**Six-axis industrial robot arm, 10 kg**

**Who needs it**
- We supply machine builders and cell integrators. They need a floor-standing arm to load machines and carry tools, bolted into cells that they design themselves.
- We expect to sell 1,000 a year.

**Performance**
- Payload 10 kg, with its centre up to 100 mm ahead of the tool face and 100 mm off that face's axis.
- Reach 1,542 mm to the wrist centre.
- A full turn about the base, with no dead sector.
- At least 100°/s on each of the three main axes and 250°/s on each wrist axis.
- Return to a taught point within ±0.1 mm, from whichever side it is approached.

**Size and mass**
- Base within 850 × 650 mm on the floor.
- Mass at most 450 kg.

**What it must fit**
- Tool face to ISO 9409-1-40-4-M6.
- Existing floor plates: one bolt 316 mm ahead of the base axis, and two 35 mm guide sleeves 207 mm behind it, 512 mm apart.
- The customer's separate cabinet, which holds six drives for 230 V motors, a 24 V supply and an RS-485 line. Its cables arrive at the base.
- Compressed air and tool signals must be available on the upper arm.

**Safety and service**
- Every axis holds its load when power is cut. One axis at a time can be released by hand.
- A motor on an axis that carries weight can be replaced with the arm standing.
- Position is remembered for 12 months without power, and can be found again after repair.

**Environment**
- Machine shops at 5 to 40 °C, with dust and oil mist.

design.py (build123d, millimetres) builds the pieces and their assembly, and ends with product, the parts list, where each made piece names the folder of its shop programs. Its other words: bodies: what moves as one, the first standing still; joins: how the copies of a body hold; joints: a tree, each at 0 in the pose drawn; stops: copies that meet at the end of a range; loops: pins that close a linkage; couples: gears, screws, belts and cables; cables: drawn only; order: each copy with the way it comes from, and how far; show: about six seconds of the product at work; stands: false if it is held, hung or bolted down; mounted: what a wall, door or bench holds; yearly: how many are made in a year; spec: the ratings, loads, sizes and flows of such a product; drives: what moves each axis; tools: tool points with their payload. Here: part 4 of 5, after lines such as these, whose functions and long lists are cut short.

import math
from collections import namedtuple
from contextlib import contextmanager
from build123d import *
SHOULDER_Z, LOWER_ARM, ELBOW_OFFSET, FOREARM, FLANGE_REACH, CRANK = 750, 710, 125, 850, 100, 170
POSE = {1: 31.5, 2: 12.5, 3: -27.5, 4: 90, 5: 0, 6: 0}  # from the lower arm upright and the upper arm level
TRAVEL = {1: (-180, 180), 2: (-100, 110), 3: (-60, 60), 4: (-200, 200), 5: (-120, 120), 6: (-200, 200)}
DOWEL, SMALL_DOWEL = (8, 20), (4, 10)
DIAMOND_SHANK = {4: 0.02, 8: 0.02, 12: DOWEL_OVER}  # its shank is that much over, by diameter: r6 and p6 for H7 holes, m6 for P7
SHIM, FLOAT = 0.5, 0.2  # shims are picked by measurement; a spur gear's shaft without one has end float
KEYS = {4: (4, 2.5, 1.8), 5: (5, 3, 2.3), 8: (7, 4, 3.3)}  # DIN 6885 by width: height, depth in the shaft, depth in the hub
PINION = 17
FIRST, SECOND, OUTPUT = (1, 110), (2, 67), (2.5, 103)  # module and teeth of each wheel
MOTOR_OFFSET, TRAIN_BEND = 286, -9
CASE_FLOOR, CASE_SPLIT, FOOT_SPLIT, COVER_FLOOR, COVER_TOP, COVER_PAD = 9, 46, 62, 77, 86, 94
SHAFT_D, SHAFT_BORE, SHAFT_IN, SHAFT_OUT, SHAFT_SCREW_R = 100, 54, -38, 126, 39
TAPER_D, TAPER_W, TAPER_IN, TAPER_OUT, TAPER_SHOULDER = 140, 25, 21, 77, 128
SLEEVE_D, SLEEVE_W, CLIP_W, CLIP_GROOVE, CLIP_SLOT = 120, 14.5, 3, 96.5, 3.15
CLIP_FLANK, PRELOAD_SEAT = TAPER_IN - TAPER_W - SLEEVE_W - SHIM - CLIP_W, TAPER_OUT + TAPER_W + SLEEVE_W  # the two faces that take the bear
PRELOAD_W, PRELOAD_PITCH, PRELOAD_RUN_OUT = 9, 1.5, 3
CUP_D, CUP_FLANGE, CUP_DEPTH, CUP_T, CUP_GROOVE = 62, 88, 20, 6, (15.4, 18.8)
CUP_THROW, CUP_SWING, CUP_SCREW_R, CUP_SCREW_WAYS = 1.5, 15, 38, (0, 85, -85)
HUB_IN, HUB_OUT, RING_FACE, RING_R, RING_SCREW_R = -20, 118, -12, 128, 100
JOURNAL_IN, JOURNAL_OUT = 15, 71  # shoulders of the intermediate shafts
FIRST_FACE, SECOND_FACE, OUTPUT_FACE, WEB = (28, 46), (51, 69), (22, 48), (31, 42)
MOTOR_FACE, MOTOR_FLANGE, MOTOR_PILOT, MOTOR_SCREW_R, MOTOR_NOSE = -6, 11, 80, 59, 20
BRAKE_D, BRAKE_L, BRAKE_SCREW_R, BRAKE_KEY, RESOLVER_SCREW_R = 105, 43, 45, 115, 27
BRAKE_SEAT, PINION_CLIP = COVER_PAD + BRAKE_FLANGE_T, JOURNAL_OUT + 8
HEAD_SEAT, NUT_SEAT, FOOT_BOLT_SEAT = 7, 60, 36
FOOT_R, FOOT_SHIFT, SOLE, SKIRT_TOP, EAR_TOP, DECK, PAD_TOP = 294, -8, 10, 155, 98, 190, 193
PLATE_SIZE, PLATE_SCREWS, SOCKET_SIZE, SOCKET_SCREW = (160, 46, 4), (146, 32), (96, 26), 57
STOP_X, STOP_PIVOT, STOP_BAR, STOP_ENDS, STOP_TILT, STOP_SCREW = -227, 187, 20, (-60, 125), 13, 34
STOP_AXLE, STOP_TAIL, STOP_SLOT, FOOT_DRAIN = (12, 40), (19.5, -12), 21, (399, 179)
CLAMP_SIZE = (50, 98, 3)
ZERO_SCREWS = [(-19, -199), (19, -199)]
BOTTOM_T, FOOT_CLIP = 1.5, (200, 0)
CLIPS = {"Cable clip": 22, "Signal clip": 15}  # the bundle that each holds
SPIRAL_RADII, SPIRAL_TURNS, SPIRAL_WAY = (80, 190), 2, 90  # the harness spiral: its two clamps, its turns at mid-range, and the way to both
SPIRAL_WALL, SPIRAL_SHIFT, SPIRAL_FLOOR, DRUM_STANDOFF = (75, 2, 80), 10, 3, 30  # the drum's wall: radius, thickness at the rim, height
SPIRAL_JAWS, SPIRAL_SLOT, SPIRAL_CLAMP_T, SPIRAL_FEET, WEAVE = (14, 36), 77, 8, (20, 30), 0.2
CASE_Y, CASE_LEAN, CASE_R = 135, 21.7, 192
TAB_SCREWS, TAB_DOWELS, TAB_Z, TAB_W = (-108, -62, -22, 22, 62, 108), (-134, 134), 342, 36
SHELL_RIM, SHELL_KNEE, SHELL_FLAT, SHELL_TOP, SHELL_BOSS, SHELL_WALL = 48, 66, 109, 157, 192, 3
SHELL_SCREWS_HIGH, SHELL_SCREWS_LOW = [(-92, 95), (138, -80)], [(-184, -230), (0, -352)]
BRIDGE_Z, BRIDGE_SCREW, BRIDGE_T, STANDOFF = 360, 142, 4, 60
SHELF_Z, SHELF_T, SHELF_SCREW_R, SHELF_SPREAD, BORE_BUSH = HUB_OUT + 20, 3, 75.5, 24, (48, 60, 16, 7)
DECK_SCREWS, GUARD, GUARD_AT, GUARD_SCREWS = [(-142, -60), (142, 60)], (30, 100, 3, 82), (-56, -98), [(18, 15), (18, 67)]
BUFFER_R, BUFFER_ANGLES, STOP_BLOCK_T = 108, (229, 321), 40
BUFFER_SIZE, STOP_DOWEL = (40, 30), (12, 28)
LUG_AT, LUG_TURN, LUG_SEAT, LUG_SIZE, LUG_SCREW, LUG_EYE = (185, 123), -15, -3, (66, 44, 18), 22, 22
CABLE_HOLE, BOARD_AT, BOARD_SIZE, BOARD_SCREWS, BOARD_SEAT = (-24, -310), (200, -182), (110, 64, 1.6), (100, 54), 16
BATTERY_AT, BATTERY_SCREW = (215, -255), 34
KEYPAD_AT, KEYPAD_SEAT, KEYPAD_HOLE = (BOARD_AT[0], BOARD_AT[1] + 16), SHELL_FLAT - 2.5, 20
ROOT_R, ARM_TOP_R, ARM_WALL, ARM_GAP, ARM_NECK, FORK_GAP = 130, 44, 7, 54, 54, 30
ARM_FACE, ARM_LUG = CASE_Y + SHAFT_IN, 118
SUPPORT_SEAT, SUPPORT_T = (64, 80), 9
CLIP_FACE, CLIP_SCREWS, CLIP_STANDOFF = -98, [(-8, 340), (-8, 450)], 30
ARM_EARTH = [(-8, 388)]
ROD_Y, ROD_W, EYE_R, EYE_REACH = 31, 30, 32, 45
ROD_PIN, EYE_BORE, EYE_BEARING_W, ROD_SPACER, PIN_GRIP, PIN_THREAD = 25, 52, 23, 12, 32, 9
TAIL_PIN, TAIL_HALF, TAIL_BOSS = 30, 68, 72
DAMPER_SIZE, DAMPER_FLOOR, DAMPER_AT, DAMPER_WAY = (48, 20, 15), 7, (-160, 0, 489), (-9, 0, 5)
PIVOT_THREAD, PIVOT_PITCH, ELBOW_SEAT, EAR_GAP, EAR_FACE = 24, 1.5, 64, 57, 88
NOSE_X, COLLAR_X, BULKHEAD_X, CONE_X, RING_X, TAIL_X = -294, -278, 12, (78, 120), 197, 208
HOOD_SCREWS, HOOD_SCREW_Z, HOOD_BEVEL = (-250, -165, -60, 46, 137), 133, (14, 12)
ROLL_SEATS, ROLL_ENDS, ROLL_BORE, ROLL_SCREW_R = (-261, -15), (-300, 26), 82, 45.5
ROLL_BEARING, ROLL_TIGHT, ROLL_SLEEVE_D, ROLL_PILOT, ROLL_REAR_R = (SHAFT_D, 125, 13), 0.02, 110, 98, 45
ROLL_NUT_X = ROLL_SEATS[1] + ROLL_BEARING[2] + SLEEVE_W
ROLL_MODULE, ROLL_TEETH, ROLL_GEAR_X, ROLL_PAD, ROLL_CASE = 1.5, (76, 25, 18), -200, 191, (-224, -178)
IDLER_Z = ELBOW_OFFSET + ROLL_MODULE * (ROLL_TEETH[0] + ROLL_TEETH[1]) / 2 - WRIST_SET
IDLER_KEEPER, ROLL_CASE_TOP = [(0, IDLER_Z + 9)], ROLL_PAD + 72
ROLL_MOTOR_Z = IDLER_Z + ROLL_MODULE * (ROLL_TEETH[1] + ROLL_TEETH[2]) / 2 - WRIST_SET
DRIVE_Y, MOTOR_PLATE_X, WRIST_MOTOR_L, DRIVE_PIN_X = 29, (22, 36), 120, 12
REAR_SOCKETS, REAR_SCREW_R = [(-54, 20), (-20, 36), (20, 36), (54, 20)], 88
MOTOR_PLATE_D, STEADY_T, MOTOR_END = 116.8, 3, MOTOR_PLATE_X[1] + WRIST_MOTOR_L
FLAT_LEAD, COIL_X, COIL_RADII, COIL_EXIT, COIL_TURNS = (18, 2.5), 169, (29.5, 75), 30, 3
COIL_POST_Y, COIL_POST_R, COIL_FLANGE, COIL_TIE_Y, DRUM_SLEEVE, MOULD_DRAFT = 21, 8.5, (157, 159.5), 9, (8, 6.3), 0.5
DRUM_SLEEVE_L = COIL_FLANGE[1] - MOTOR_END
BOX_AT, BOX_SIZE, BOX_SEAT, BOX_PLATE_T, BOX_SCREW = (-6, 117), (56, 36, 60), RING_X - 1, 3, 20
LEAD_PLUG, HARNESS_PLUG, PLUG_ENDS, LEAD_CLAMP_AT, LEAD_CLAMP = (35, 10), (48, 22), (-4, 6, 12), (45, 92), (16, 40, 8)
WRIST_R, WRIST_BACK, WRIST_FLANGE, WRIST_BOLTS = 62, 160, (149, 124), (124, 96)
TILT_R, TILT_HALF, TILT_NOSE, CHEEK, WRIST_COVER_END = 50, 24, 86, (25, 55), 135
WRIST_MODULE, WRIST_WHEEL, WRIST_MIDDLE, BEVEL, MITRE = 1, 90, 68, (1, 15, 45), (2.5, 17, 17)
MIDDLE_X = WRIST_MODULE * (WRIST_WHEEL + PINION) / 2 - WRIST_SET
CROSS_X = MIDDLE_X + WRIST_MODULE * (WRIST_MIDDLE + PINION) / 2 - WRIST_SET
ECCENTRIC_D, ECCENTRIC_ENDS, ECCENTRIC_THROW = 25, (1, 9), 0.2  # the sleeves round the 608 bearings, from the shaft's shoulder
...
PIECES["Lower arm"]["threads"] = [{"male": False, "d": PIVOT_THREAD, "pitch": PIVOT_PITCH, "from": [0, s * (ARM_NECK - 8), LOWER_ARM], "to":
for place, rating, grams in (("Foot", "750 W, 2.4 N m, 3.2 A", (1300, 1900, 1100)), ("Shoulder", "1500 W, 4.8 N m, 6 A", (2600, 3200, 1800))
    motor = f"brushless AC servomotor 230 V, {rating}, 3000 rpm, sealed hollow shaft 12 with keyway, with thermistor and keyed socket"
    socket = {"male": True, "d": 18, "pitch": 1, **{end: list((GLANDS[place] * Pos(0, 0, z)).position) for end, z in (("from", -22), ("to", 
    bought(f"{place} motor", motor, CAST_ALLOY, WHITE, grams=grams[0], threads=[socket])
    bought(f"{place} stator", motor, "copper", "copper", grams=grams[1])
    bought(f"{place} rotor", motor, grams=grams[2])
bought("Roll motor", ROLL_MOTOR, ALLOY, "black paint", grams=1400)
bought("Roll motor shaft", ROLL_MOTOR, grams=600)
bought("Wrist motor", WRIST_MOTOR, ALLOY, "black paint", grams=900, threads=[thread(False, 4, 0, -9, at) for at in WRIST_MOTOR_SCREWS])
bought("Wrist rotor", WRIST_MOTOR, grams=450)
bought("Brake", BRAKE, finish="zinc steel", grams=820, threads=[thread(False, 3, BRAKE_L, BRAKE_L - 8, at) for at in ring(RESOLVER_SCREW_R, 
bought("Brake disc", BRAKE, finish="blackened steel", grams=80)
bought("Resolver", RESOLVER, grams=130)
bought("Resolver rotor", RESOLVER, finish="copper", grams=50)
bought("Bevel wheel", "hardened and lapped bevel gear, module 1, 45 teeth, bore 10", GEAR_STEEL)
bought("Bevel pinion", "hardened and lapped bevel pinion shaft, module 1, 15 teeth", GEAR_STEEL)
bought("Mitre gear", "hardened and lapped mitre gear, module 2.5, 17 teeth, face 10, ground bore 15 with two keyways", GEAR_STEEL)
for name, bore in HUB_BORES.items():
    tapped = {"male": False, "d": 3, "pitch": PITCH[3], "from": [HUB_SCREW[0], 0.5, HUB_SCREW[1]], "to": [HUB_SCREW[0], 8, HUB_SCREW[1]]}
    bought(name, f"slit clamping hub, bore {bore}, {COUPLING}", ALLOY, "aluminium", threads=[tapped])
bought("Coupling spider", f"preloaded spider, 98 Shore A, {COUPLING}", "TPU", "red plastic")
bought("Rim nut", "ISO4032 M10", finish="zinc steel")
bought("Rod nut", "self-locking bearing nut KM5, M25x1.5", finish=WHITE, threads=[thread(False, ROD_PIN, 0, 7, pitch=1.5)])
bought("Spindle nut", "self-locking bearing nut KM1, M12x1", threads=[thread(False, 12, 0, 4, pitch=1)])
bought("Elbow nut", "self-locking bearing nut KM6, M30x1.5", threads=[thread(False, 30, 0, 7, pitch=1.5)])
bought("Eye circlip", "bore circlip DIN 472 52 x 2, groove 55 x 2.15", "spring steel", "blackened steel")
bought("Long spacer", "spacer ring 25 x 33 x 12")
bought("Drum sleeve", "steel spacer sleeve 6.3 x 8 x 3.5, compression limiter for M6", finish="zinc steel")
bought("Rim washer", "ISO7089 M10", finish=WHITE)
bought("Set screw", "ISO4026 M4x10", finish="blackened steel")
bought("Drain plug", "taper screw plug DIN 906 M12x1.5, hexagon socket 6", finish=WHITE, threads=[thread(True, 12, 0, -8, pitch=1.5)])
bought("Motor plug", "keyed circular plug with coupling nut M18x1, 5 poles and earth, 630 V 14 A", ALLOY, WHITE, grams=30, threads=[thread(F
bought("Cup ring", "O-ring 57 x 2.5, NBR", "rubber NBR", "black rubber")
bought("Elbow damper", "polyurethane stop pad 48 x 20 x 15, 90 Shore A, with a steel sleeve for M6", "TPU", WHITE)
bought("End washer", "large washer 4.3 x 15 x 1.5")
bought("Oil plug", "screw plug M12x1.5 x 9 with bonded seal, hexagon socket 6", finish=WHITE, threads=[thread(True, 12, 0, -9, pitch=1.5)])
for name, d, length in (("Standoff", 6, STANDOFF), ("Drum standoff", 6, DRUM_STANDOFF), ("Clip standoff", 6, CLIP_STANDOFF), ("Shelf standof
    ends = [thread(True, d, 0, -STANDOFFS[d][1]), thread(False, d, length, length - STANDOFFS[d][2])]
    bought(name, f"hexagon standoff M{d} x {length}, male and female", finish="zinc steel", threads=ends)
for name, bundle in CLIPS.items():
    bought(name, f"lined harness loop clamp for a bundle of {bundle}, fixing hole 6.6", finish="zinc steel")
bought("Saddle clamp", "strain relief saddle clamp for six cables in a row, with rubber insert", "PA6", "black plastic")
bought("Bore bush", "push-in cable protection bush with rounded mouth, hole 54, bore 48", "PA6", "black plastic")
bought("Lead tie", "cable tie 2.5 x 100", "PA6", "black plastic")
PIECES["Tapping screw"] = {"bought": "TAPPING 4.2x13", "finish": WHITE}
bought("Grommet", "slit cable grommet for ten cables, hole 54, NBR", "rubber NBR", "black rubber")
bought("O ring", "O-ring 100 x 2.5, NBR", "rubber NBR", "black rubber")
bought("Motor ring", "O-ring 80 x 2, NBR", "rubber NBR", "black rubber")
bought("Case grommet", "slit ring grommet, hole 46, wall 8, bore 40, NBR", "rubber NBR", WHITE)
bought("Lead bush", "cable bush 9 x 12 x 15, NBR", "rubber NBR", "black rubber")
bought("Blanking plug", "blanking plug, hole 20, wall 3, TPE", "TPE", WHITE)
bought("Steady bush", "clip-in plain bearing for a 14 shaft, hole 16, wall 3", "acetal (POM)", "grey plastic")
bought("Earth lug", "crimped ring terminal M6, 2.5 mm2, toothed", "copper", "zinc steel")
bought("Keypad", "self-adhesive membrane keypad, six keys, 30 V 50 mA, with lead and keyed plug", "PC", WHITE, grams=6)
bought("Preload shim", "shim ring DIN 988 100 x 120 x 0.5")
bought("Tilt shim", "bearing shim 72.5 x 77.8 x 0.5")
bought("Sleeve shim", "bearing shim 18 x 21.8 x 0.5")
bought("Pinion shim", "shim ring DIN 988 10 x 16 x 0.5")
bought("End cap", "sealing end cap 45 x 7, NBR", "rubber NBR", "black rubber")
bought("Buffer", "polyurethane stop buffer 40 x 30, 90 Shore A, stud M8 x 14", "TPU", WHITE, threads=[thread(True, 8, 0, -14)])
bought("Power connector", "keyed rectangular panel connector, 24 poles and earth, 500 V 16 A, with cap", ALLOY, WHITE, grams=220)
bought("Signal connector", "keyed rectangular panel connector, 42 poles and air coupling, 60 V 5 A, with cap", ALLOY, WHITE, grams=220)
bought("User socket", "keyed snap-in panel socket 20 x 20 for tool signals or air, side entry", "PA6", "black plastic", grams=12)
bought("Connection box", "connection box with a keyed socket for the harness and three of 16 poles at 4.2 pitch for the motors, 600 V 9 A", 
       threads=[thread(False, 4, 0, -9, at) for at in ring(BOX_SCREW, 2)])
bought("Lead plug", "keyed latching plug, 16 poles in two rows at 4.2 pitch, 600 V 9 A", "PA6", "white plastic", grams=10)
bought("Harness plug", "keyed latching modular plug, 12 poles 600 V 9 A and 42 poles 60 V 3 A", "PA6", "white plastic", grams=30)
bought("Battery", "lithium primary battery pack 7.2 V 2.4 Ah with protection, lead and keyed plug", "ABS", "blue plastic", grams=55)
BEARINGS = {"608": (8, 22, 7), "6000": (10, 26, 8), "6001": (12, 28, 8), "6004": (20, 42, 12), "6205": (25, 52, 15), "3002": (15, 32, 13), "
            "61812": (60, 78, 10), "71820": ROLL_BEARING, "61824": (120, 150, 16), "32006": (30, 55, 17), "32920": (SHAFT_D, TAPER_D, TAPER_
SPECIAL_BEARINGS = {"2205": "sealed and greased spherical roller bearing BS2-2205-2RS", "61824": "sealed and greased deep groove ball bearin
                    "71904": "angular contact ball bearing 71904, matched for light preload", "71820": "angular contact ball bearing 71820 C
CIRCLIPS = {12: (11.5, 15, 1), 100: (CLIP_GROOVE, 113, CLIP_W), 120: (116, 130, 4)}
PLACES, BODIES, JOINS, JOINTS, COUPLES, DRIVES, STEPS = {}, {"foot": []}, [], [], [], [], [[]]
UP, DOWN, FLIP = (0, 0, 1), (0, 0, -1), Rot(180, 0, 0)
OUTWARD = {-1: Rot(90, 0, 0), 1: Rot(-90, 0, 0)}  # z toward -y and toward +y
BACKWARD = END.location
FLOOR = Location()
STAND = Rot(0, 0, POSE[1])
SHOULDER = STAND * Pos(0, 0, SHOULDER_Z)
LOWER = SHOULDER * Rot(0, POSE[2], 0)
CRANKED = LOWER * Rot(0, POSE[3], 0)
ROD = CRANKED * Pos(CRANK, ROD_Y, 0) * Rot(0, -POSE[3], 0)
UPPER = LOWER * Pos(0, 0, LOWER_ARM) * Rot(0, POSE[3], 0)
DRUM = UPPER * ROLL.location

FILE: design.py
TUBE = UPPER * Pos(0, 0, ELBOW_OFFSET) * Rot(POSE[4], 0, 0)
STEADY = TUBE * BACKWARD * Pos(0, 0, TUBE_ENDS[1] - 14 - STEADY_T)
WRIST = TUBE * Pos(-FOREARM, 0, 0)
TILT = WRIST * Rot(0, POSE[5], 0)
SPINDLE = TILT * Plane((0, 0, 0), (0, -1, 0), (-1, 0, 0)).location
CASES = {3: SHOULDER * OUTWARD[-1] * Pos(0, 0, CASE_Y), 2: SHOULDER * Rot(0, 0, 180) * OUTWARD[-1] * Pos(0, 0, CASE_Y)}
BRIDGE, HIGH_GROMMET = Pos(0, 0, DECK + FOOT_SPLIT - COVER_PAD - STANDOFF - BRIDGE_T), STAND * Pos(0, 0, BRIDGE_Z)
SPIRAL_DRUM = STAND * Pos(0, 0, DECK + FOOT_SPLIT - SHAFT_OUT - DRUM_STANDOFF) * Rot(0, 0, SPIRAL_WAY) * FLIP
SPIRAL_SEATS = {"foot": BRIDGE * Rot(0, 0, SPIRAL_WAY + 180) * Pos(-SPIRAL_RADII[1], 0, 0) * FLIP, "stand": SPIRAL_DRUM * Pos(SPIRAL_RADII[0], 0, SPIRAL_FLOOR)}
TRAINS = {1: FOOT_TRAIN.location, **{axis: case * TRAIN.location for axis, case in CASES.items()}}


def on(frame, height=0, at=(0, 0), turn=0):
    return frame * Pos(*at, height) * Rot(0, 0, turn)


def point(frame, local=(0, 0, 0)):
    return list((frame * Pos(*local)).position)


def way(frame, local=UP):
    return list((frame * Pos(*local)).position - frame.position)


def copy_of(piece, body, place):
    PLACES.setdefault(piece, []).append(place)
    BODIES.setdefault(body, []).append(f"{piece}-{len(PLACES[piece])}")
    return BODIES[body][-1]


def step(names, source, travel):
    STEPS[-1].append({"put": names, "path": source} if isinstance(source[0], list) else {"put": names, "from": source, "travel": travel})


def put(piece, body, place, side=UP, travel=60, pressed=None):
    """Fits one copy, which comes from that side of its own place."""
    name = copy_of(piece, body, place)
    step([name], [way(place, move) for move in side] if isinstance(side, list) else way(place, side), travel)
    JOINS.extend([[name, pressed, "press"]] if pressed else [])
    return name


def put_unit(parts, side, travel):
    names = [copy_of(*part) for part in parts]
    step(names, way(parts[0][2], side), travel)
    return names


@contextmanager
def group(name, source, travel=150):
    STEPS.append([])
    yield
    steps = STEPS.pop()
    STEPS[-1].append({"group": name, "steps": steps})
    step(["@" + name], source, travel)


def put_all(piece, body, frame, points, height, sign=1, travel=40):
    names = [copy_of(piece, body, on(frame, height, at) * (FLIP if sign < 0 else FLOOR)) for at in points]
    step(names, way(frame, (0, 0, sign)), travel)
    return names


def screw(kind, d, length, finish):
    name, standard = f"{kind} M{d}x{length}", {"Cap screw": "ISO4762", "Button screw": "ISO7380", "Bolt": "ISO4017"}[kind]
    PIECES.setdefault(name, {"bought": f"{standard} M{d}x{length}", "finish": finish})
    return name


def screws(kind, d, length, body, frame, points, height, sign=1, finish="blackened steel"):
    return put_all(screw(kind, d, length, finish), body, frame, points, height, sign, length + 2)


def pins(d, length, body, frame, points, height, into):
    if d >= 12:
        bought(f"Pin {d}x{length}", f"hardened dowel pin ISO 8734 {d} x {length}, 60 HRC", "bearing steel 100Cr6")
    PIECES.setdefault(f"Pin {d}x{length}", {"bought": f"ISO2338 {d}x{length}"})
    names = put_all(f"Pin {d}x{length}", body, frame, points, height, travel=length + 2)
    JOINS.extend([name, into, "press"] for name in names)
    return names


def diamond_pin(d, length, body, frame, at, into, about=(0, 0)):
    """Sets the turn about a pilot or a round pin. Its lands stand square to the line between the two, so their distance may differ."""
    name = bought(f"Diamond pin {d}x{length}", f"hardened and ground diamond dowel pin {d} x {length}, with a press-fit shank of {d + DIAMOND_SHANK[d]:g}", "bearing steel 100Cr6", "ground steel")
    put(name, body, on(frame, -length / 2, at, bearing_of(about, at)), travel=length + 2, pressed=into)


def locating_pins(d, length, body, frame, points, into):
    first, second = points
    pins(d, length, body, frame, [first], -length / 2, into)
    diamond_pin(d, length, body, frame, second, into, first)


def cross_pin(d, length, body, frame, into):
    return pins(d, length, body, frame * BACKWARD, CENTRE, -length / 2, into)[0]


def key(shaft, width, length, body, frame, into):
    name = bought(f"Key {width}x{length}", f"parallel key DIN6885 A {width} x {KEYS[width][0]} x {length}")
    return put(name, body, frame * Pos(shaft / 2 - KEYS[width][1], 0, 0), (1, 0, 0), 8, into)


def bearing(code, place, shaft, housing, side=UP, travel=60):
    """Shaft and housing are each (body, the copy that the ring is pressed to, if it is)."""
    kind = "taper roller" if code in ("32006", "32920") else "angular contact ball" if code[0] in "37" else "deep groove ball"
    sold_as = "{}, {} x {} x {}".format(SPECIAL_BEARINGS.get(code, f"{kind} bearing {code}"), *BEARINGS[code])
    rings = [(bought(f"Bearing {code} {part}", sold_as, "bearing steel 100Cr6", "ground steel"), mate[0], place) for part, mate in (("inner", shaft), ("outer", housing))]
    JOINS.extend([name, mate[1], "press"] for name, mate in zip(put_unit(rings, side, travel), (shaft, housing)) if mate[1])


def seal(d, outer, width, body, place, into, travel=40):
    name = bought(f"Seal {d}x{outer}", f"rotary shaft seal {d} x {outer} x {width}, type A, nbr", "rubber NBR", "black rubber")
    put(name, body, place, DOWN if travel > 0 else UP, abs(travel), into)


def circlip(d, body, place, shaft, travel=35):
    groove, _, thickness = CIRCLIPS[d]
    name = bought(f"Circlip {d}", f"external circlip of even section, shaft {d}, groove {groove}, {thickness} thick", "spring steel", "blackened steel")
    JOINS.append([put(name, body, place, UP, travel), shaft, "snap"])


def hinge(name, base, body, frame, axis=UP, **more):
    JOINTS.append({"name": name, "type": "hinge", "on": base, "moves": body, "at": point(frame), "axis": way(frame, axis), **more})


def travel_of(axis):
    return [end - POSE[axis] for end in TRAVEL[axis]]


def geared(body, base, frame, drive, ratio, between):
    hinge(body, base, body, frame)
    COUPLES.append({"follows": body, "drive": drive, "ratio": ratio, "between": between})


def drive(axis, motor, rated, peak, speed, **more):
    DRIVES.append({"joint": f"axis {axis}", "by": [motor[0], motor[-1]], "rated": rated, "peak": peak, "speed": speed, "brake": True, **more})


def meshed(turn, count, toward, mate):
    """The turn of a spur gear that lies that way from one already turned."""
    return toward + 180 + 180 / mate - (turn - toward) * count / mate


def sealed_sleeve(piece, d, outer, body, place, base, housing, travel):
    with group(f"sleeve in {housing}", way(place), travel):
        put(piece, body, place)
        put("O ring", body, on(place, 7.7), travel=15)
    seal(d, outer, 12, base, on(place, SLEEVE_W - 0.5) * FLIP, housing, travel)


def preload_nut(axis, body, place, travel):
    with group(f"preload nut {axis}", way(place), travel):
        put("Preload nut", body, place)
        put("Set screw", body, on(on(place, PRELOAD_W / 2) * BACKWARD, SLEEVE_D / 2), travel=12)


def gearbox(axis, base, link, link_frame, case, cover, close):
    """Gears, bearings, seals, brake and resolver of a main axis; close() fits the second half of its housing."""
    frame, side = TRAINS[axis], DOWN if axis == 1 else UP
    third_body, second_body, motor_body = (f"{name} {axis}" for name in ("third shaft", "second shaft", "motor shaft"))
    turns = [bearing_of((0, 0), way(frame.inverse() * link_frame, (1, 0, 0)))]
    for stage, a, b in ((OUTPUT, (0, 0), THIRD_AT), (SECOND, THIRD_AT, SECOND_AT), (FIRST, SECOND_AT, MOTOR_AT)):
        turns.append(meshed(turns[-1], stage[1], bearing_of(a, b), PINION))
    output, third, second, first = (on(frame, 0, at, turn) for at, turn in zip(((0, 0), THIRD_AT, SECOND_AT, MOTOR_AT), turns))
    shafts = [(third_body, third, "Third pinion", "Second wheel", 30, SECOND_FACE, "6205", TRAIN_BEND),
              (second_body, second, "Second pinion", "First wheel", 25, FIRST_FACE, "6004", CUP_WAY)]
    gears, (below, above) = {}, [(on(FLOOR, JOURNAL_IN) * FLIP, case), (on(FLOOR, JOURNAL_OUT), cover)][::side[2]]

    def eccentric_cup(shoulder, housing):
        place = on(frame, 0, CUP_AT, CUP_WAY) * shoulder
        with group(f"cup {axis} in {housing}", way(place), 45):
            put("Eccentric cup", base, place)
            put("Cup ring", base, on(place, sum(CUP_GROOVE) / 2), DOWN, 25)
        screws("Button screw", 5, 16, base, place, [polar(CUP_SCREW_R, a) for a in CUP_SCREW_WAYS], CUP_DEPTH + CUP_T, finish=WHITE)

    eccentric_cup(*below)
    # Each shaft gets its wheel and both bearings under the press, with an anvil at its other end. The wheels overlap the next shaft's bearings,
    # so the three are meshed from the side and lowered as one set; the outer rings slide into their seats.
    with group(f"gear set {axis}", way(frame, side), 140):
        wheel = put("Output wheel", link, output, side)
        for body, place, pinion, keyed, d, face, code, outward in shafts:
            with group(body, way(frame, (*polar(1, outward), 0)), 80):
                gears[pinion] = put(pinion, body, place)
                key(d, 8, 16, body, on(place, sum(face) / 2), gears[pinion])
                gears[keyed] = put(keyed, body, place, UP if face is SECOND_FACE else DOWN, pressed=gears[pinion])
                for shoulder, _ in (below, above):
                    bearing(code, place * shoulder, (body, gears[pinion]), (base, None))
    close()
    eccentric_cup(*above)
    for back, housing in ((on(frame, TAPER_IN) * FLIP, case), (on(frame, TAPER_OUT), cover)):
        bearing("32920", back, (link, wheel), (base, housing), travel=65)
        sealed_sleeve("Seal sleeve", SLEEVE_D, TAPER_D, link, on(back, TAPER_W), base, housing, 45)
        if housing == case:
            put("Preload shim", link, on(back, TAPER_W + SLEEVE_W), travel=35)
            circlip(100, link, on(back, TAPER_W + SLEEVE_W + SHIM), wheel)
    preload_nut(axis, link, on(output, PRELOAD_SEAT), 35)
    with group(motor_body, way(frame, DOWN), 180):
        pinion = put("Motor pinion", motor_body, first)
        key(12, 4, 16, motor_body, on(first, MOTOR_NOSE / 2), pinion)
    circlip(12, motor_body, on(first, PINION_CLIP + 0.05), pinion, 100)
    seal(12, 22, 7, base, on(frame, COVER_PAD - 3, MOTOR_AT) * FLIP, cover, 90)
    with group(f"brake flange {axis}", way(frame), 90):
        seal(12, 22, 7, base, on(frame, BRAKE_SEAT - 0.5, MOTOR_AT) * FLIP, put("Brake flange", base, on(frame, COVER_PAD, MOTOR_AT)))
    key(11, 4, 12, motor_body, on(first, BRAKE_KEY), pinion)
    put_unit([("Brake", base, on(frame, BRAKE_SEAT, MOTOR_AT)), ("Brake disc", motor_body, on(first, BRAKE_SEAT))], UP, 70)
    screws("Cap screw", 5, 65, base, frame, BRAKE_SCREWS, BRAKE_SEAT + BRAKE_L)
    resolver = on(frame, BRAKE_SEAT + BRAKE_L, MOTOR_AT)
    JOINS.append([put_unit([("Resolver", base, resolver), ("Resolver rotor", motor_body, resolver)], UP, 30)[1], pinion, "press"])
    screws("Cap screw", 3, 8, base, resolver, ring(RESOLVER_SCREW_R, 2, 90), 3)
    put_all("Oil plug", base, frame, FILL_PLUGS, 0.5, -1)
    put_all("Oil plug", base, frame, COVER_PLUGS + SUMP_PLUG * (axis > 1), COVER_TOP - 0.5)
    sense = 1 if axis == 2 else -1
    geared(third_body, base, on(third, WEB[0]), f"axis {axis}", -sense * OUTPUT[1] / PINION, [gears["Third pinion"], wheel])
    geared(second_body, base, on(second, WEB[0]), third_body, -SECOND[1] / PINION, [gears["Second pinion"], gears["Second wheel"]])
    geared(motor_body, base, on(first, WEB[0]), second_body, -FIRST[1] / PINION, [pinion, gears["First wheel"]])


def main_motor(axis, base, size):
    """Slides onto its pinion while the gearbox is on the bench, where a straight driver reaches its screws."""
    flange, shaft = on(TRAINS[axis], MOTOR_FACE, MOTOR_AT), on(PLACES["Motor pinion"][axis - 1], MOTOR_FACE)
    with group(f"motor {axis}", way(flange, DOWN), 60):
        motor = put_unit([(f"{size} motor", base, flange), (f"{size} stator", base, flange), (f"{size} rotor", f"motor shaft {axis}", shaft)], UP, 60)
        put("Motor ring", base, on(flange, 0.75))
    screws("Cap screw", 6, 20, base, TRAINS[axis], MOTOR_SCREWS, MOTOR_FACE - MOTOR_FLANGE, -1, WHITE)
    put("Motor plug", base, flange * GLANDS[size], [(0, 0, 9), (60, 0, 0)])
    drive(axis, motor, *((330, 800) if axis == 1 else (690, 1100)), 115)


def pinion_bearing(axis, base, cover):
    bearing("6001", on(TRAINS[axis], JOURNAL_OUT, MOTOR_AT), (f"motor shaft {axis}", f"Motor pinion-{axis}"), (base, cover), DOWN)
    put_all("End washer", base, TRAINS[axis], PINION_KEEPERS, JOURNAL_OUT, -1)
    screws("Button screw", 4, 10, base, TRAINS[axis], PINION_KEEPERS, JOURNAL_OUT - 1.5, -1, WHITE)


def rim_bolts(length, base, frame, height):
    put_all("Rim washer", base, frame, RIM_BOLTS, height, -1)
    screws("Bolt", 10, length, base, frame, RIM_BOLTS, height - 2, -1, WHITE)


def shaft_dowels(axis, link, end):
    """The shaft's end centres plinth and lower arm, so a diamond pin alone sets their turn. The crank has no pilot, and takes a round pin too."""
    if axis == 3:
        locating_pins(*DOWEL, link, end, SHAFT_DOWELS, f"Output wheel-{axis}")
    else:
        diamond_pin(*DOWEL, link, end, SHAFT_DOWELS[1], f"Output wheel-{axis}")


def shaft_screws(link, end):
    screws("Cap screw", 10, 180, link, end, SHAFT_SCREWS, SHAFT_IN - SHAFT_OUT, -1)


def spiral_clamp(body, wall):
    """The band is clamped on the bench, and comes into the foot with bridge and drum."""
    clamp = on(SPIRAL_SEATS[body] * OUTWARD[-1], -SPIRAL_CLAMP_T / 2)
    put("Spiral clamp", body, clamp, (0, 1, 0), 90)
    screws("Cap screw", 4, 12, body, SPIRAL_SEATS[body], [(-x, 0) for x in SPIRAL_FEET], -wall, -1)
    screws("Cap screw", 4, 25, body, clamp * BACKWARD, SPIRAL_CLAMP_SCREW, SPIRAL_JAWS[0])


def earth_stud(body, place, *turns):
    """The earth lead that comes and the one that goes on, on one screw."""
    for height, turn in enumerate(turns):
        put("Earth lug", body, on(place, height, turn=turn), travel=20)
    screws("Button screw", 6, 10, body, place, CENTRE, len(turns), finish=WHITE)


def clip(piece, body, place):
    put(piece, body, place, travel=110)
    screws("Button screw", 6, 10, body, place, CENTRE, 2, finish=WHITE)

def build_foot():
    def close():
        locating_pins(*DOWEL, "foot", on(TRAINS[1], FOOT_SPLIT) * FLIP, [(u, -v) for u, v in RIM_DOWELS], foot)
        put("Foot cover", "foot", TRAINS[1], DOWN, 120)
        rim_bolts(45, "foot", TRAINS[1], FOOT_BOLT_SEAT)

    shaft_end, pivot = on(STAND, DECK + FOOT_SPLIT - SHAFT_IN), Pos(STOP_X, 0, STOP_PIVOT)
    hinge("axis 1", "foot", "stand", on(STAND, DECK), range=travel_of(1))
    with group("foot with axis 1", list(UP)):
        foot = put("Foot", "foot", FLOOR)
        pinion_bearing(1, "foot", foot)
        gearbox(1, "foot", "stand", STAND, "Foot cover-1", foot, close)
        shaft_dowels(1, "stand", shaft_end)
        put("Lead bush", "foot", on(TRAINS[1], 18, MOTOR_LEAD), DOWN, pressed="Foot cover-1")
        put("Drain plug", "foot", on(BACKWARD, FOOT_DRAIN[0], (0, FOOT_DRAIN[1])))
        main_motor(1, "foot", "Foot")
        put("Zero bracket", "foot", FLOOR)
        screws("Cap screw", 6, 20, "foot", FLOOR, ZERO_SCREWS, PAD_TOP + 10)
        put("Plinth", "stand", STAND)
        shaft_screws("stand", shaft_end)
        put_all("Standoff", "foot", TRAINS[1], ring(BRIDGE_SCREW, 2, 90), COVER_PAD)
        with group("harness bridge", list(DOWN), 110):
            put("Harness bridge", "foot", BRIDGE)
            spiral_clamp("foot", BRIDGE_T)
        screws("Button screw", 6, 12, "foot", BRIDGE, BRIDGE_SCREWS, 0, -1)
        put_all("Drum standoff", "stand", PLACES["Output wheel"][0], SHAFT_DOWELS, SHAFT_OUT)
        with group("spiral drum", list(DOWN), 110):
            put("Spiral drum", "stand", SPIRAL_DRUM)
            spiral_clamp("stand", SPIRAL_FLOOR)
        put_all("Drum sleeve", "stand", SPIRAL_DRUM, DRUM_SCREWS, 0)
        screws("Button screw", 6, 12, "stand", SPIRAL_DRUM, DRUM_SCREWS, DRUM_SLEEVE_L)
        with group("grommet on the stand", list(UP), 80):
            deck = put("Plinth deck", "stand", HIGH_GROMMET)
            JOINS.append([put("Grommet", "stand", HIGH_GROMMET), deck, "snap"])
        screws("Button screw", 6, 12, "stand", HIGH_GROMMET, DECK_SCREWS, BRIDGE_T)
        for turn in (0, 180):
            guard = on(HIGH_GROMMET, BRIDGE_T, turn=turn) * Plane(GUARD_AT, (-1, 0, 0), (0, 1, 0)).location
            put("Harness guard", "stand", guard, (0, 1, 0))
            screws("Button screw", 4, 8, "stand", guard * SIDE.location, GUARD_SCREWS, -GUARD[2], -1, WHITE)
        earth_stud("foot", on(TRAINS[1], UNDER_DECK, FOOT_EARTH[0]), 200, 10)
        clip("Signal clip", "foot", on(BRIDGE, 0, FOOT_CLIP, 90) * FLIP)
        put("Bottom plate", "foot", on(FLOOR, SOLE - BOTTOM_T), DOWN)
        screws("Button screw", 4, 8, "foot", FLOOR, BOTTOM_SCREWS, SOLE - BOTTOM_T, -1, WHITE)
    with group("stop pin", list(UP), 60):
        cross_pin(*STOP_AXLE, "stop pin", pivot, put("Stop pin", "stop pin", pivot))
    clamp = put("Clamp plate", "foot", Pos(STOP_X, 0, PAD_TOP), travel=130)
    screws("Button screw", 5, 12, "foot", FLOOR, ring(STOP_SCREW, 2, 90, (STOP_X, 0)), PAD_TOP + CLAMP_SIZE[2])
    put("Boot", "foot", Pos(STOP_X, 0, PAD_TOP), travel=130, pressed=clamp)
    hinge("stop tilt", "foot", "stop pin", pivot, (1, 0, 0), range=[-STOP_TILT, STOP_TILT], holds_by=["Boot-1", "Stop pin-1"], flexes="Boot-1")
    for side, connector in ((1, "Power connector"), (-1, "Signal connector")):
        face = ramp(side).location
        put("Connector plate", "foot", face)
        screws("Button screw", 4, 10, "foot", face, grid(*PLATE_SCREWS), PLATE_SIZE[2], finish=WHITE)
        put(connector, "foot", on(face, PLATE_SIZE[2]))
        screws("Button screw", 4, 8, "foot", face, ring(SOCKET_SCREW, 2), PLATE_SIZE[2] + 3, finish=WHITE)


def build_shoulder(axis, link, link_frame, side):
    frame, train, cover = CASES[axis], TRAINS[axis], f"Gear cover-{axis - 1}"

    def close():
        locating_pins(*DOWEL, "stand", on(train, CASE_SPLIT), RIM_DOWELS, case)
        with group(f"gear cover {axis}", way(frame), 100):
            put("Gear cover", "stand", frame)
            pinion_bearing(axis, "stand", cover)
        rim_bolts(65, "stand", train, HEAD_SEAT)
        put_all("Rim nut", "stand", train, RIM_BOLTS, NUT_SEAT)

    if axis == 3:
        middle = SHOULDER * OUTWARD[side]
        with group("support with bearing", way(middle), 80):
            support = put("Bearing support", "stand", middle)
            bearing("61824", on(middle, SUPPORT_SEAT[0]), ("stand", support), ("lower arm", "Lower arm-1"), DOWN)
            circlip(120, "stand", on(middle, SUPPORT_SEAT[0]) * FLIP, support)
    locating_pins(*DOWEL, "stand", frame, [(x, TAB_Z - SHOULDER_Z) for x in TAB_DOWELS], "Plinth-1")
    with group(f"gearbox {axis}", way(frame), 230):
        case = put("Gear case", "stand", frame)
        gearbox(axis, "stand", link, link_frame, case, cover, close)
        shaft_dowels(axis, link, on(link_frame * OUTWARD[side], ARM_FACE) * FLIP)
        put("Measurement board" if axis == 2 else "Brake board", "stand", on(train, BOARD_SEAT, BOARD_AT))
        screws("Cap screw", 3, 8, "stand", train, grid(*BOARD_SCREWS, BOARD_AT), BOARD_SEAT + BOARD_SIZE[2])
        JOINS.append([put("Case grommet", "stand", on(frame, 0, CABLE_HOLE)), case, "snap"])
        put("Lifting lug", "stand", on(train, LUG_SEAT, LUG_AT, LUG_TURN) * FLIP)
        screws("Cap screw", 8, 25, "stand", train, LUG_SCREWS, LUG_SEAT - 12, -1, WHITE)
        if axis == 2:
            put("Battery", "stand", on(train, BOARD_SEAT, BATTERY_AT))
            screws("Cap screw", 3, 8, "stand", train, ring(BATTERY_SCREW, 2, 0, BATTERY_AT), BOARD_SEAT + 1.6)
            locating_pins(*STOP_DOWEL, "stand", on(frame, RING_FACE) * FLIP, [(x, -y) for x, y in STOP_BLOCK_DOWELS], case)
            put("Stop block", "stand", frame, DOWN)
            screws("Cap screw", 8, 45, "stand", frame, STOP_BLOCK_SCREWS, RING_FACE - STOP_BLOCK_T + 9, -1, WHITE)
            for face in buffer_faces():
                put("Buffer", "stand", frame * face.location, travel=20)
        main_motor(axis, "stand", "Shoulder")
    screws("Cap screw", 12, 45, "stand", frame, [(x, TAB_Z - SHOULDER_Z) for x in TAB_SCREWS], TAB_W - 12, finish=WHITE)
    if axis == 3:
        for x, y in RING_SCREWS:
            aside = (2 * x, -2 * y, 0) if y > -RING_SCREW_R / 2 else (6 * x, -60, 0)
            put(screw("Bolt", 8, 20, WHITE), "stand", on(frame, RING_FACE - SUPPORT_T, (x, y)) * FLIP, [(0, 0, 21), aside])


def build_lower_arm():
    hinge("axis 2", "stand", "lower arm", LOWER, (0, 1, 0), range=travel_of(2), after={"elbow": 0})
    hinge("axis 3", "stand", "crank", CRANKED * Pos(0, -CASE_Y, 0), (0, 1, 0), range=travel_of(3), after={"axis 2": 0})
    build_shoulder(2, "lower arm", LOWER, 1)
    with group("lower arm with crank", way(LOWER, (0, -1, 0)), 100):
        put("Lower arm", "lower arm", LOWER)
        put_all("Clip standoff", "lower arm", LOWER * BACKWARD, CLIP_SCREWS[1:], CLIP_FACE, travel=180)  # leaves the elbow's bow room to swing forward
        for at, face in zip(CLIP_SCREWS, (CLIP_FACE, CLIP_FACE + CLIP_STANDOFF)):
            put("Cable clip", "lower arm", on(LOWER * BACKWARD, face, at, -90), [(0, 0, 20), (0, -24.5, 0), (0, 0, 180)])
            screws("Button screw", 6, 12, "lower arm", LOWER * BACKWARD, [at], face + 2)
        earth_stud("lower arm", on(LOWER * BACKWARD, CLIP_FACE, ARM_EARTH[0]), 100, -100)
        put("Bore bush", "lower arm", on(LOWER * OUTWARD[-1], -ARM_GAP), travel=170, pressed="Lower arm-1")
        for face in damper_seats():
            put("Elbow damper", "lower arm", LOWER * face.location)
            screws("Button screw", 6, 16, "lower arm", LOWER * face.location, CENTRE, DAMPER_FLOOR, finish=WHITE)
        put("Crank", "crank", CRANKED, [(0, 45, 0), (260, 0, 0)])
    shaft_screws("lower arm", on(LOWER * OUTWARD[1], ARM_FACE) * FLIP)
    put("Bore bush", "lower arm", on(CASES[2], SHAFT_OUT), pressed="Output wheel-2")
    put_all("Shelf standoff", "stand", CASES[2], SHELF_SCREWS, HUB_OUT)
    put("Harness shelf", "stand", on(CASES[2], SHELF_Z))
    put("Saddle clamp", "stand", on(CASES[2], SHELF_Z + SHELF_T, (0, SADDLE_Y)))
    screws("Cap screw", 4, 12, "stand", CASES[2], SHELF_SCREWS, SHELF_Z + SHELF_T + 3)
    build_shoulder(3, "crank", CRANKED, -1)
    shaft_screws("crank", on(CRANKED * OUTWARD[-1], ARM_FACE) * FLIP)


def build_axis_4():
    along, gears = TUBE * BACKWARD, on(UPPER * BACKWARD, ROLL_GEAR_X)
    hinge("axis 4", "upper arm", "tube", on(DRUM, ROLL_GEAR_X), range=travel_of(4))
    housing = put("Arm housing", "upper arm", UPPER)
    clip("Cable clip", "upper arm", UPPER * ELBOW_CLIP_SEAT.location)
    shaft = put("Tube shaft", "tube", along, DOWN, 340)
    (_, outer, width), front, rear = ROLL_BEARING, on(DRUM, ROLL_SEATS[0]) * FLIP, on(DRUM, ROLL_SEATS[1])
    for back in (front, rear):
        bearing("71820", back, ("tube", shaft), ("upper arm", housing), travel=230)
    circlip(100, "tube", on(front, width), shaft, 230)
    seal(SHAFT_D, outer, 12, "upper arm", on(front, 31) * FLIP, housing, 230)
    sealed_sleeve("Roll sleeve", ROLL_SLEEVE_D, outer, "tube", on(rear, width), "upper arm", housing, 230)
    preload_nut(4, "tube", on(along, ROLL_NUT_X), 230)
    idler_turn = meshed(POSE[4], ROLL_TEETH[0], 90, ROLL_TEETH[1])
    idler_at, pinion_at = on(gears, 0, (0, IDLER_Z), idler_turn), on(gears, 0, (0, ROLL_MOTOR_Z), meshed(idler_turn, ROLL_TEETH[1], 90, ROLL_TEETH[2]))
    locating_pins(*SMALL_DOWEL, "upper arm", on(UPPER, ROLL_PAD), ROLL_CASE_DOWELS, housing)
    put("Case shim", "upper arm", on(UPPER, ROLL_PAD - SHIM))
    with group("axis 4 drive", way(UPPER), 80):
        case, reach = put("Roll gear case", "upper arm", UPPER), ROLL_CASE[1] - ROLL_GEAR_X
        with group("idler", way(UPPER, DOWN), 50):
            idler = put("Roll idler", "roll idler", idler_at)
            put(bought("Needle bearing", "drawn cup needle bearing HK1015, 10 x 14 x 15", "bearing steel 100Cr6"), "roll idler", idler_at, pressed=idler)
        put(bought("Idler pin", "hardened dowel pin ISO 8734 10 x 40, 60 HRC", "bearing steel 100Cr6"), "upper arm", on(idler_at, ROLL_CASE[0] - ROLL_GEAR_X), DOWN, pressed=case)
        put_all("End washer", "upper arm", gears, IDLER_KEEPER, ROLL_CASE[0] - ROLL_GEAR_X, -1)
        screws("Button screw", 4, 10, "upper arm", gears, IDLER_KEEPER, ROLL_CASE[0] - ROLL_GEAR_X - 1.5, -1)
        flange = on(gears, reach, (0, ROLL_MOTOR_Z))
        put("Eccentric ring", "upper arm", on(flange, 0, (-ECCENTRIC_THROW, 0)) * FLIP, DOWN)
        with group("motor 4", way(gears), 50):
            motor = put_unit([("Roll motor", "upper arm", flange * FLIP), ("Roll motor shaft", "motor shaft 4", on(pinion_at, reach) * FLIP)], UP, 60)
            key(11, 4, 12, "motor shaft 4", pinion_at, motor[1])
            pinion = put("Roll pinion", "motor shaft 4", pinion_at, DOWN, pressed=motor[1])
        screws("Cap screw", 4, 16, "upper arm", flange, grid(48, 48), 8)
    screws("Cap screw", 5, 80, "upper arm", UPPER, ROLL_CASE_SCREWS, ROLL_CASE_TOP)
    put_all("Oil plug", "upper arm", UPPER, [(ROLL_GEAR_X, 0)], ROLL_CASE_TOP)
    geared("roll idler", "upper arm", idler_at, "axis 4", -ROLL_TEETH[0] / ROLL_TEETH[1], [idler, shaft])
    geared("motor shaft 4", "upper arm", pinion_at, "roll idler", -ROLL_TEETH[1] / ROLL_TEETH[2], [pinion, idler])
    drive(4, motor, 36, 90, 280)
    diamond_pin(*SMALL_DOWEL, "tube", on(along, ROLL_ENDS[0]) * FLIP, (0, -ROLL_SCREW_R), shaft)
    diamond_pin(*SMALL_DOWEL, "tube", on(along, ROLL_ENDS[1]), *ROLL_REAR_DOWEL, shaft)
    put("Arm tube", "tube", TUBE, (-1, 0, 0))
    screws("Cap screw", 5, 20, "tube", STEADY, [at for at in ROLL_FRONT_SCREWS if at not in STEADY_SCREWS], STEADY_T, -1)


def build_elbow():
    hinge("elbow", "lower arm", "upper arm", UPPER, (0, 1, 0), range=travel_of(3), after={"axis 2": 0})
    hinge("rod", "crank", "rod", ROD, (0, 1, 0))
    with group("upper arm", way(UPPER), 150):
        build_axis_4()
    for side in (1, -1):
        frame = LOWER * Pos(0, 0, LOWER_ARM) * OUTWARD[side]
        put("Elbow pivot", "lower arm", frame, travel=70)
        bearing("32006", on(frame, ELBOW_SEAT), ("lower arm", None), ("upper arm", "Arm housing-1"))
        put("Elbow nut", "lower arm", on(frame, ELBOW_SEAT + 17))
        put("Elbow cap", "upper arm", frame, pressed="Arm housing-1")
    low, high = CRANKED * Pos(CRANK, 0, 0) * OUTWARD[1], UPPER * Pos(CRANK, 0, 0) * OUTWARD[1]
    with group("rod", way(UPPER, (1, 0, -0.3)), 120):
        rod = put("Rod tube", "rod", ROD)
        eyes = {put("Rod eye", "rod", place, (0, -1, 0)): place for place in (ROD * OUTWARD[-1], on(ROD, LOWER_ARM) * OUTWARD[1])}
        for body, (eye, place) in zip(("crank", "upper arm"), eyes.items()):
            JOINS.append([eye, rod, "weld"])
            bearing("2205", on(place, -EYE_BEARING_W / 2), (body, None), ("rod", eye))
            JOINS.append([put("Eye circlip", "rod", on(place, EYE_BEARING_W / 2), travel=20), eye, "snap"])
            put("Long spacer", body, on(place, EYE_BEARING_W / 2))
    put("Rod pin", "crank", on(low, -CRANK_FACE - PIN_GRIP), [(0, 0, -101.5), (120, 0, 0)], pressed="Crank-1")
    put("Rod nut", "crank", on(low, ROD_Y + EYE_BEARING_W / 2), [(0, 0, 12), (70, 0, 0)])
    put("Tail pin", "upper arm", high, DOWN, 160)
    put("Rod nut", "upper arm", on(high, TAIL_BOSS))


def wrist_sleeve(frame, x, shoulder, housing):
    """An eccentric sleeve at half its throw, and its shim, for the shaft's shoulder at that height."""
    outward = FLOOR if shoulder == COVER_SEAT else FLIP
    put("Eccentric sleeve", "tube", on(frame, shoulder, (x, -ECCENTRIC_THROW), 90) * outward, DOWN, 70, housing)
    put("Sleeve shim", "tube", on(on(frame, shoulder, (x, 0)) * outward, 7), DOWN, 70)


def wrist_train(axis, side, place_wheel, follows, turn):
    """The spur and bevel stages under one wrist cover; place_wheel() gives the last wheel. Gives the place of the bevel pinion."""
    frame = WRIST * OUTWARD[side]
    middle_body, cross_body, motor_body = (f"{name} {axis}" for name in ("middle shaft", "cross shaft", "motor shaft"))
    middle_turn = meshed(turn, WRIST_WHEEL, 0, PINION)
    cross_turn = meshed(middle_turn, WRIST_MIDDLE, 0, PINION)
    middle, cross = on(frame, 0, (MIDDLE_X, 0), middle_turn), on(frame, 0, (CROSS_X, 0), cross_turn)
    bevel = on(on(frame, DRIVE_Y, (CROSS_X, 0)) * Plane((0, 0, 0), UP, (1, 0, 0)).location, turn=(180 - cross_turn * BEVEL[2]) / BEVEL[1])
    with group(motor_body, way(bevel), 60):
        bevel_pinion = put("Bevel pinion", motor_body, bevel)
        put("Pinion shim", motor_body, on(bevel, WRIST_BACK - 14 - SHIM - CROSS_X))
        bearing("3200", on(bevel, WRIST_BACK - 14 - CROSS_X), (motor_body, bevel_pinion), ("tube", "Wrist fork-1"))
    for x, shoulder in ((MIDDLE_X, MIDDLE_SEAT), (CROSS_X, CROSS_SEAT)):
        wrist_sleeve(frame, x, shoulder, "Wrist fork-1")
    # As in the main axes, the bearings are pressed on at the bench, and the meshed shafts slide in as one set.
    with group(f"gear set {axis}", way(frame), 70):
        wheel = place_wheel()
        with group(middle_body, way(frame, (1, 0, 0)), 50):
            pinion = put("Middle pinion", middle_body, middle)
            key(11, 4, 8, middle_body, on(middle, sum(MIDDLE_FACE) / 2), pinion)
            middle_wheel = put("Middle wheel", middle_body, middle, pressed=pinion)
            for shoulder in (on(middle, MIDDLE_SEAT) * FLIP, on(middle, COVER_SEAT)):
                bearing("608", shoulder, (middle_body, pinion), ("tube", None))
        with group(cross_body, way(frame, (1, 0, 0)), 50):
            cross_shaft = put("Cross shaft", cross_body, cross)
            bevel_wheel = put("Bevel wheel", cross_body, on(cross, DRIVE_Y), DOWN, pressed=cross_shaft)
            cross_pin(3, 20, cross_body, on(cross, BEVEL_PIN), bevel_wheel)
            for shoulder in (on(cross, CROSS_SEAT) * FLIP, on(cross, COVER_SEAT)):
                bearing("608", shoulder, (cross_body, cross_shaft), ("tube", None))
    geared(middle_body, "tube", on(middle, CHEEK[1]), follows, -WRIST_WHEEL / PINION, [pinion, wheel])
    geared(cross_body, "tube", on(cross, CHEEK[1]), middle_body, -WRIST_MIDDLE / PINION, [cross_shaft, middle_wheel])
    geared(motor_body, "tube", on(bevel, WRIST_BACK - CROSS_X), cross_body, -BEVEL[2] / BEVEL[1], [bevel_pinion, bevel_wheel])
    return bevel


def trunnion(piece, side):
    """One of the tilting body's two journals, with its bearing. Its pilot centres it, and the diamond pin in the body sets its turn."""
    name = put(piece, "tilt body", TILT * OUTWARD[side])
    bearing("61812", on(WRIST * OUTWARD[side], TRUNNION_SEAT[0]), ("tilt body", name), ("tube", None), DOWN)
    return name


def close_wrist(axis, frame, fork):
    locating_pins(*SMALL_DOWEL, "tube", on(frame, CHEEK[1]), WRIST_COVER_DOWELS, fork)
    with group(f"wrist cover {axis}", way(frame), 60):
        cover = put("Wrist cover", "tube", frame)
        for x in (MIDDLE_X, CROSS_X):
            wrist_sleeve(frame, x, COVER_SEAT, cover)
    screws("Cap screw", 4, 12, "tube", frame, WRIST_COVER_SCREWS, CHEEK[1] + 4, finish=WHITE)


def mitre_keys(body, place, shaft):
    for turn in (0, 180):
        key(MITRE_BORE, 5, 12, body, on(place, MITRE_KEY, turn=turn), shaft)


def clamping_hub(piece, body, place, shaft):
    """It goes on with its screw loose, which an angled key then draws tight across the slit."""
    with group(f"{piece.lower()} of {body}", way(place), 70):
        JOINS.append([put(piece, body, place), shaft, "clamp"])
        screws("Cap screw", 3, 8, body, place * OUTWARD[-1], [HUB_SCREW], HUB_SCREW_SEAT)


def build_wrist():
    spindle, idle = on(SPINDLE, turn=POSE[6]), TILT * OUTWARD[-1]
    centre_turn = 180 + 180 / MITRE[1] - POSE[6]
    centre = on(idle, turn=centre_turn)
    hinge("axis 5", "tube", "tilt body", WRIST, (0, 1, 0), range=travel_of(5))
    hinge("axis 6", "tilt body", "flange", on(SPINDLE, SPINDLE_SEATS[1]), range=travel_of(6), after={"axis 5": 0})
    hinge("centre wheel", "tube", "centre wheel", on(idle, WHEEL_FACE[0]))
    fork = put("Wrist fork", "tube", WRIST)
    with group("tilt body", way(WRIST, (-1, 0, 0)), 130):
        body = put("Tilt body", "tilt body", TILT)
        bearing("71904", on(SPINDLE, SPINDLE_SEATS[1]), ("flange", "Tool flange-1"), ("tilt body", body))
        seal(25, 37, 7, "tilt body", on(SPINDLE, TILT_NOSE - 1) * FLIP, body)
        with group("flange", way(SPINDLE), 90):
            flange = put("Tool flange", "flange", spindle)
            mitre_keys("flange", spindle, flange)
        put("Spindle spacer", "flange", spindle, DOWN, 120)
        bearing("71904", on(SPINDLE, SPINDLE_SEATS[0]) * FLIP, ("flange", flange), ("tilt body", body), travel=100)
        put(bought("Shim", "shim ring DIN 988 20 x 28 x 1"), "flange", on(spindle, MITRE_ENDS[1]), DOWN, 90)
        driven = put("Mitre gear", "flange", spindle, DOWN, 90, flange)
        put("Spindle nut", "flange", on(spindle, MITRE_ENDS[0]) * FLIP, travel=70)
        put("End cap", "tilt body", on(SPINDLE, 7 - TILT_R) * FLIP, pressed=body)
        put_all("Oil plug", "tilt body", TILT, [(-10, 0)], TILT_R - 5)
    for side in (1, -1):
        diamond_pin(*SMALL_DOWEL, "tilt body", on(TILT * OUTWARD[side], TILT_HALF), *TRUNNION_DOWEL, body)
        seal(TRUNNION_D, 72, 5, "tube", on(WRIST * OUTWARD[side], CHEEK[0] + 0.5), fork, -60)
        put("Tilt shim", "tube", on(WRIST * OUTWARD[side], TRUNNION_SEAT[0] - SHIM))
    bevels = {5: wrist_train(5, 1, lambda: trunnion("Tilt wheel", 1), "axis 5", POSE[5])}
    screws("Cap screw", 4, 30, "tilt body", TILT * OUTWARD[1], TRUNNION_SCREWS, TILT_HALF + 22)
    with group("trunnion", way(idle), 70):
        shaft = put("Centre shaft", "centre shaft", centre)
        bearing("3002", on(idle, TRUNNION_SEAT[1]) * FLIP, ("centre shaft", shaft), ("tilt body", "Trunnion-1"))
        put(bought("Centre shim", "shim ring DIN 988 15 x 21 x 1"), "centre shaft", on(centre, MITRE_ENDS[1]), DOWN)
        mitre_keys("centre shaft", centre, shaft)
        key(MITRE_BORE, 5, 16, "centre shaft", on(centre, sum(CENTRE_HUB) / 2), shaft)
        trunnion("Trunnion", -1)
        driver = put("Mitre gear", "centre shaft", centre, DOWN, 90, shaft)
    screws("Cap screw", 4, 25, "tilt body", idle, TRUNNION_SCREWS, TRUNNION_SEAT[1] + 0.5)
    geared("centre shaft", "tilt body", on(idle, TRUNNION_SEAT[0]), "axis 6", -1, [driver, driven])
    # Until the covers are on, an anvil reaches the centre shaft through the tilt wheel's bore.
    bevels[6] = wrist_train(6, -1, lambda: put("Centre wheel", "centre wheel", centre), "centre wheel", centre_turn - POSE[5])
    bearing("6000", on(WRIST * OUTWARD[-1], COVER_SEAT), ("centre shaft", shaft), ("tube", None))
    for axis, side in ((5, 1), (6, -1)):
        close_wrist(axis, WRIST * OUTWARD[side], fork)
    back = on(WRIST * BACKWARD, WRIST_BACK)
    pins(*SMALL_DOWEL, "tube", back, [(WRIST_R + 2, 0)], -5, fork)
    locating_pins(*SMALL_DOWEL, "tube", back, ring(42, 2, 90), fork)
    retainer = put("Wrist retainer", "tube", back)
    screws("Cap screw", 4, 16, "tube", back, RETAINER_SCREWS, RETAINER_T)
    for axis, bevel in bevels.items():
        seal(10, 22, 7, "tube", on(bevel, WRIST_BACK + RETAINER_T - 1 - CROSS_X) * FLIP, retainer)
        clamping_hub("Pinion hub", f"motor shaft {axis}", on(bevel, COUPLING_X - CROSS_X), f"Bevel pinion-{axis - 4}")
        put("Coupling spider", f"motor shaft {axis}", on(bevel, COUPLING_X - CROSS_X))
    for face in (WRIST, WRIST * FLIP):
        put_all("Oil plug", "tube", face, [WRIST_PLUG], WRIST_R - 3)
        screws("Button screw", 6, 10, "tube", face, [WRIST_STUD], WRIST_R, finish=WHITE)
    return bevels


def build_forearm():
    """The drive tubes go through the empty arm, and the steady plate onto their ends at its mouth. The wrist comes last: its pinions turn freely until the couplings' jaws meet."""
    along = TUBE * BACKWARD
    with group("wrist", way(along, DOWN), 70):
        bevels = build_wrist()
    fit_wrist = STEPS[-1].pop()
    with group("wrist motors", way(along), 900):
        put("Motor plate", "tube", along)
        for (axis, bevel), at in zip(bevels.items(), WRIST_MOTOR_AT):
            body, line = f"motor shaft {axis}", on(bevel, FOREARM - CROSS_X)
            motor = put_unit([("Wrist motor", "tube", on(along, MOTOR_PLATE_X[1], at, bearing_of((0, 0), at)) * FLIP), ("Wrist rotor", body, on(line, MOTOR_PLATE_X[1]) * FLIP)], DOWN, 50)
            screws("Cap screw", 4, 12, "tube", on(along, 0, at), WRIST_MOTOR_SCREWS, MOTOR_PLATE_X[1] - 5, -1)
            put("Drive tube", body, line, DOWN)
            cross_pin(3, 14, body, on(line, DRIVE_PIN_X), motor[1])
            drive(5, motor, 34, 60, 300) if axis == 5 else drive(6, motor, 15, 30, 300, **{"with": "axis 5"})
        for height in (MOTOR_PLATE_X[1], MOTOR_END - STANDOFF):
            put_all("Standoff", "tube", along, COIL_POSTS, height, travel=140)
    screws("Cap screw", 4, 20, "tube", along, ROLL_REAR_SCREWS, MOTOR_PLATE_X[1])
    drum = put("Coil drum", "tube", along)
    put_all("Drum sleeve", "tube", along, COIL_POSTS, MOTOR_END)
    screws("Button screw", 6, 12, "tube", along, COIL_POSTS, COIL_FLANGE[1])
    for turn in (0, 180):
        tie = copy_of("Lead tie", "tube", on(on(along, turn=turn), COIL_X, (COIL_POST_R + 0.1, COIL_TIE_Y)))
        STEPS[-1].append({"put": [tie], "in_place": "tied"})
        JOINS.append([tie, drum, "tie"])
    with group("steady", way(along, DOWN), 400):
        plate = put("Steady plate", "tube", STEADY)
        JOINS.extend([bush, plate, "snap"] for bush in put_all("Steady bush", "tube", STEADY, WRIST_MOTOR_AT, 0))
    screws("Cap screw", 5, 20, "tube", STEADY, STEADY_SCREWS, 0, -1)
    for axis, bevel in bevels.items():
        clamping_hub("Tube hub", f"motor shaft {axis}", on(bevel, COUPLING_X + COUPLING_L - CROSS_X, turn=60) * FLIP, f"Drive tube-{axis - 4}")
    STEPS[-1].append(fit_wrist)
    for at in grid(*WRIST_BOLTS):
        put(screw("Cap screw", 8, 40, WHITE), "tube", on(along, TUBE_ENDS[0] + 24, at), [(0, 0, 42), (0, at[1], 0)])

def build_covers():
    rear, front = on(DRUM, TAIL_X), on(DRUM, BOX_SEAT - BOX_PLATE_T)
    earth_stud("upper arm", on(DRUM, BOX_SEAT, RING_EARTH) * FLIP, -50, 90)
    with group("connection box", way(UPPER), 80):
        put("Box plate", "upper arm", front)
        box = put("Connection box", "upper arm", on(front, 0, BOX_AT), DOWN)
        screws("Button screw", 4, 10, "upper arm", front, BOX_SCREWS, BOX_PLATE_T)
        clamp = on(on(front, 0, LEAD_CLAMP_AT) * OUTWARD[1], -LEAD_CLAMP[2] / 2)
        put("Lead clamp", "upper arm", clamp)
        screws("Cap screw", 4, 12, "upper arm", front, [LEAD_CLAMP_AT], BOX_PLATE_T)
        screws("Cap screw", 3, 16, "upper arm", clamp * BACKWARD, LEAD_CLAMP_SCREW, -LEAD_CLAMP[0] / 2, -1)
        for name, face in BOX_SOCKETS.items():
            JOINS.append([put("Harness plug" if name == "harness" else "Lead plug", "upper arm", on(front, 0, BOX_AT) * face.location), box, "snap"])
    screws("Button screw", 4, 10, "upper arm", rear, BOX_PLATE_SCREWS, -5)
    put("Hood", "upper arm", UPPER, travel=160)
    for side in (1, -1):
        for x in HOOD_SCREWS:
            screws("Button screw", 4, 10, "upper arm", UPPER * OUTWARD[-1], [(x, HOOD_SCREW_Z)], side * hood_seat(x), side)
    with group("rear plate", way(rear), 60):
        plate = put("Rear plate", "upper arm", rear)
        JOINS.extend([socket, plate, "snap"] for socket in put_all("User socket", "upper arm", rear, REAR_SOCKETS, 0))
        put("Coil liner", "upper arm", DRUM, DOWN)
        put_all("Tapping screw", "upper arm", rear, LINER_POSTS, 3)
    screws("Button screw", 4, 10, "upper arm", rear, REAR_SCREWS, 3)
    for axis, frame in CASES.items():
        put_all("Standoff", "stand", frame, SHELL_SCREWS_HIGH, COVER_PAD)
        put_all("Standoff", "stand", frame, SHELL_SCREWS_LOW, CASE_SPLIT)
        cover = put("Shoulder cover", "stand", frame, travel=130)
        screws("Button screw", 6, 12, "stand", frame, SHELL_SCREWS_HIGH, SHELL_TOP)
        screws("Button screw", 6, 12, "stand", frame, SHELL_SCREWS_LOW, SHELL_FLAT)
        put("Rim band", "stand", frame, travel=160, pressed=cover)
        if axis == 3:
            JOINS.append([put("Keypad", "stand", on(TRAINS[axis], KEYPAD_SEAT, KEYPAD_AT)), cover, "glue"])
        else:
            JOINS.append([put("Blanking plug", "stand", on(TRAINS[axis], KEYPAD_SEAT - SHELL_WALL, KEYPAD_AT)), cover, "snap"])


def copies(name, piece):
    return [place * piece for place in PLACES[name]]


for build in (build_foot, build_lower_arm, build_elbow, build_forearm, build_covers):
    build()


# ---------------------------------------------------------------- cables
CABLES = []
POWER, SIGNAL, HOSE, EARTH = "black rubber", "grey plastic", "blue plastic", "green plastic"
# At the connectors: side, place, and the depth of the first bend
CONTACTS = {"motor 1": (1, 36, 0, 52), "motor 2": (1, -41, 0, 52), "motor 3": (1, 2, -6, 71), "motors 4 to 6": (1, -6, 5, 53), "brake rails": (1, -25, -6, 68),
            "earth": (1, 19, -8, 69), "serial line": (-1, 25, 5, 80), "tool signals": (-1, 8, -4, 80), "air": (-1, -41, 0, 64)}
# Round axis 1: how far behind the outer clamp a cable joins the band, its last corner inside the drum, and the height at which it leaves the plinth
LOOPS = {"motor 2": (155, (36, -38), 394), "motor 3": (155, (17, -37), 397), "motors 4 to 6": (155, (31, -37), 470), "brake rails": (130, (-2, -30), 466),
         "brake 1": (100, (-5, -30), 442), "earth": (100, (5, -22), 429), "serial line": (155, (35, -25), 457), "tool signals": (105, (37, -29), 398),
         "air": (120, (13, -27), 398), "resolver 1": (100, (-11, -45), 428)}
CLIP_LANES = {"serial line": 40, "tool signals": 160, "air": 305}  # angles in the signal clip
# Places in the grommet of each gear case
ENTRIES = {2: {"brakes 4 to 6": (-14, 8), "earth": (-8, 8), "motors 4 to 6": (-1, 8), "air": (8, 10), "tool signals": (16, -3),
               "serial line": (-5, 0), "resolver 1": (6, -11), "resolver 3": (-7, -12), "brake 2": (11, 1)},
           3: {"brake rails": (-7, 15), "brake 1": (-11, 8), "brake 2": (-3, -1), "brakes 4 to 6": (13, 9), "resolver 3": (11, -6)}}


def run(body, frame, *corners):
    return [(body, Vector(point(frame, corner)), None) for corner in corners]


def curve(body, frame, *stations):
    """A run through stations (point, heading)."""
    return [(body, Vector(point(frame, at)), Vector(way(frame, heading)).normalized()) for at, heading in stations]


def cable(d, finish, *runs):
    """A cable along runs, bent round each corner at a little over three diameters."""
    corners = [corner for part in runs for corner in part]
    ways = [(b - a).normalized() for (_, a, _), (_, b, _) in zip(corners, corners[1:])]
    through = []
    for (body, at, heading), a, b in zip(corners, ways[:1] + ways, ways + ways[-1:]):
        reach = taper(3.2 * d, a.get_angle(b) / 2)
        if heading is not None:
            through.append((body, at, heading))
        else:
            through += [(body, at - a * reach, a), (body, at + b * reach, b)] if reach > 1 else [(body, at, (a + b).normalized())]
    CABLES.append({"d": d, "finish": finish, "through": [[body, list(at), list(heading)] for body, at, heading in through]})


def in_clip(piece, d, angle):
    """Where a cable lies against the lining of a clip, from the middle of its bundle."""
    return polar((CLIPS[piece] - d) / 2 - 0.1, angle)
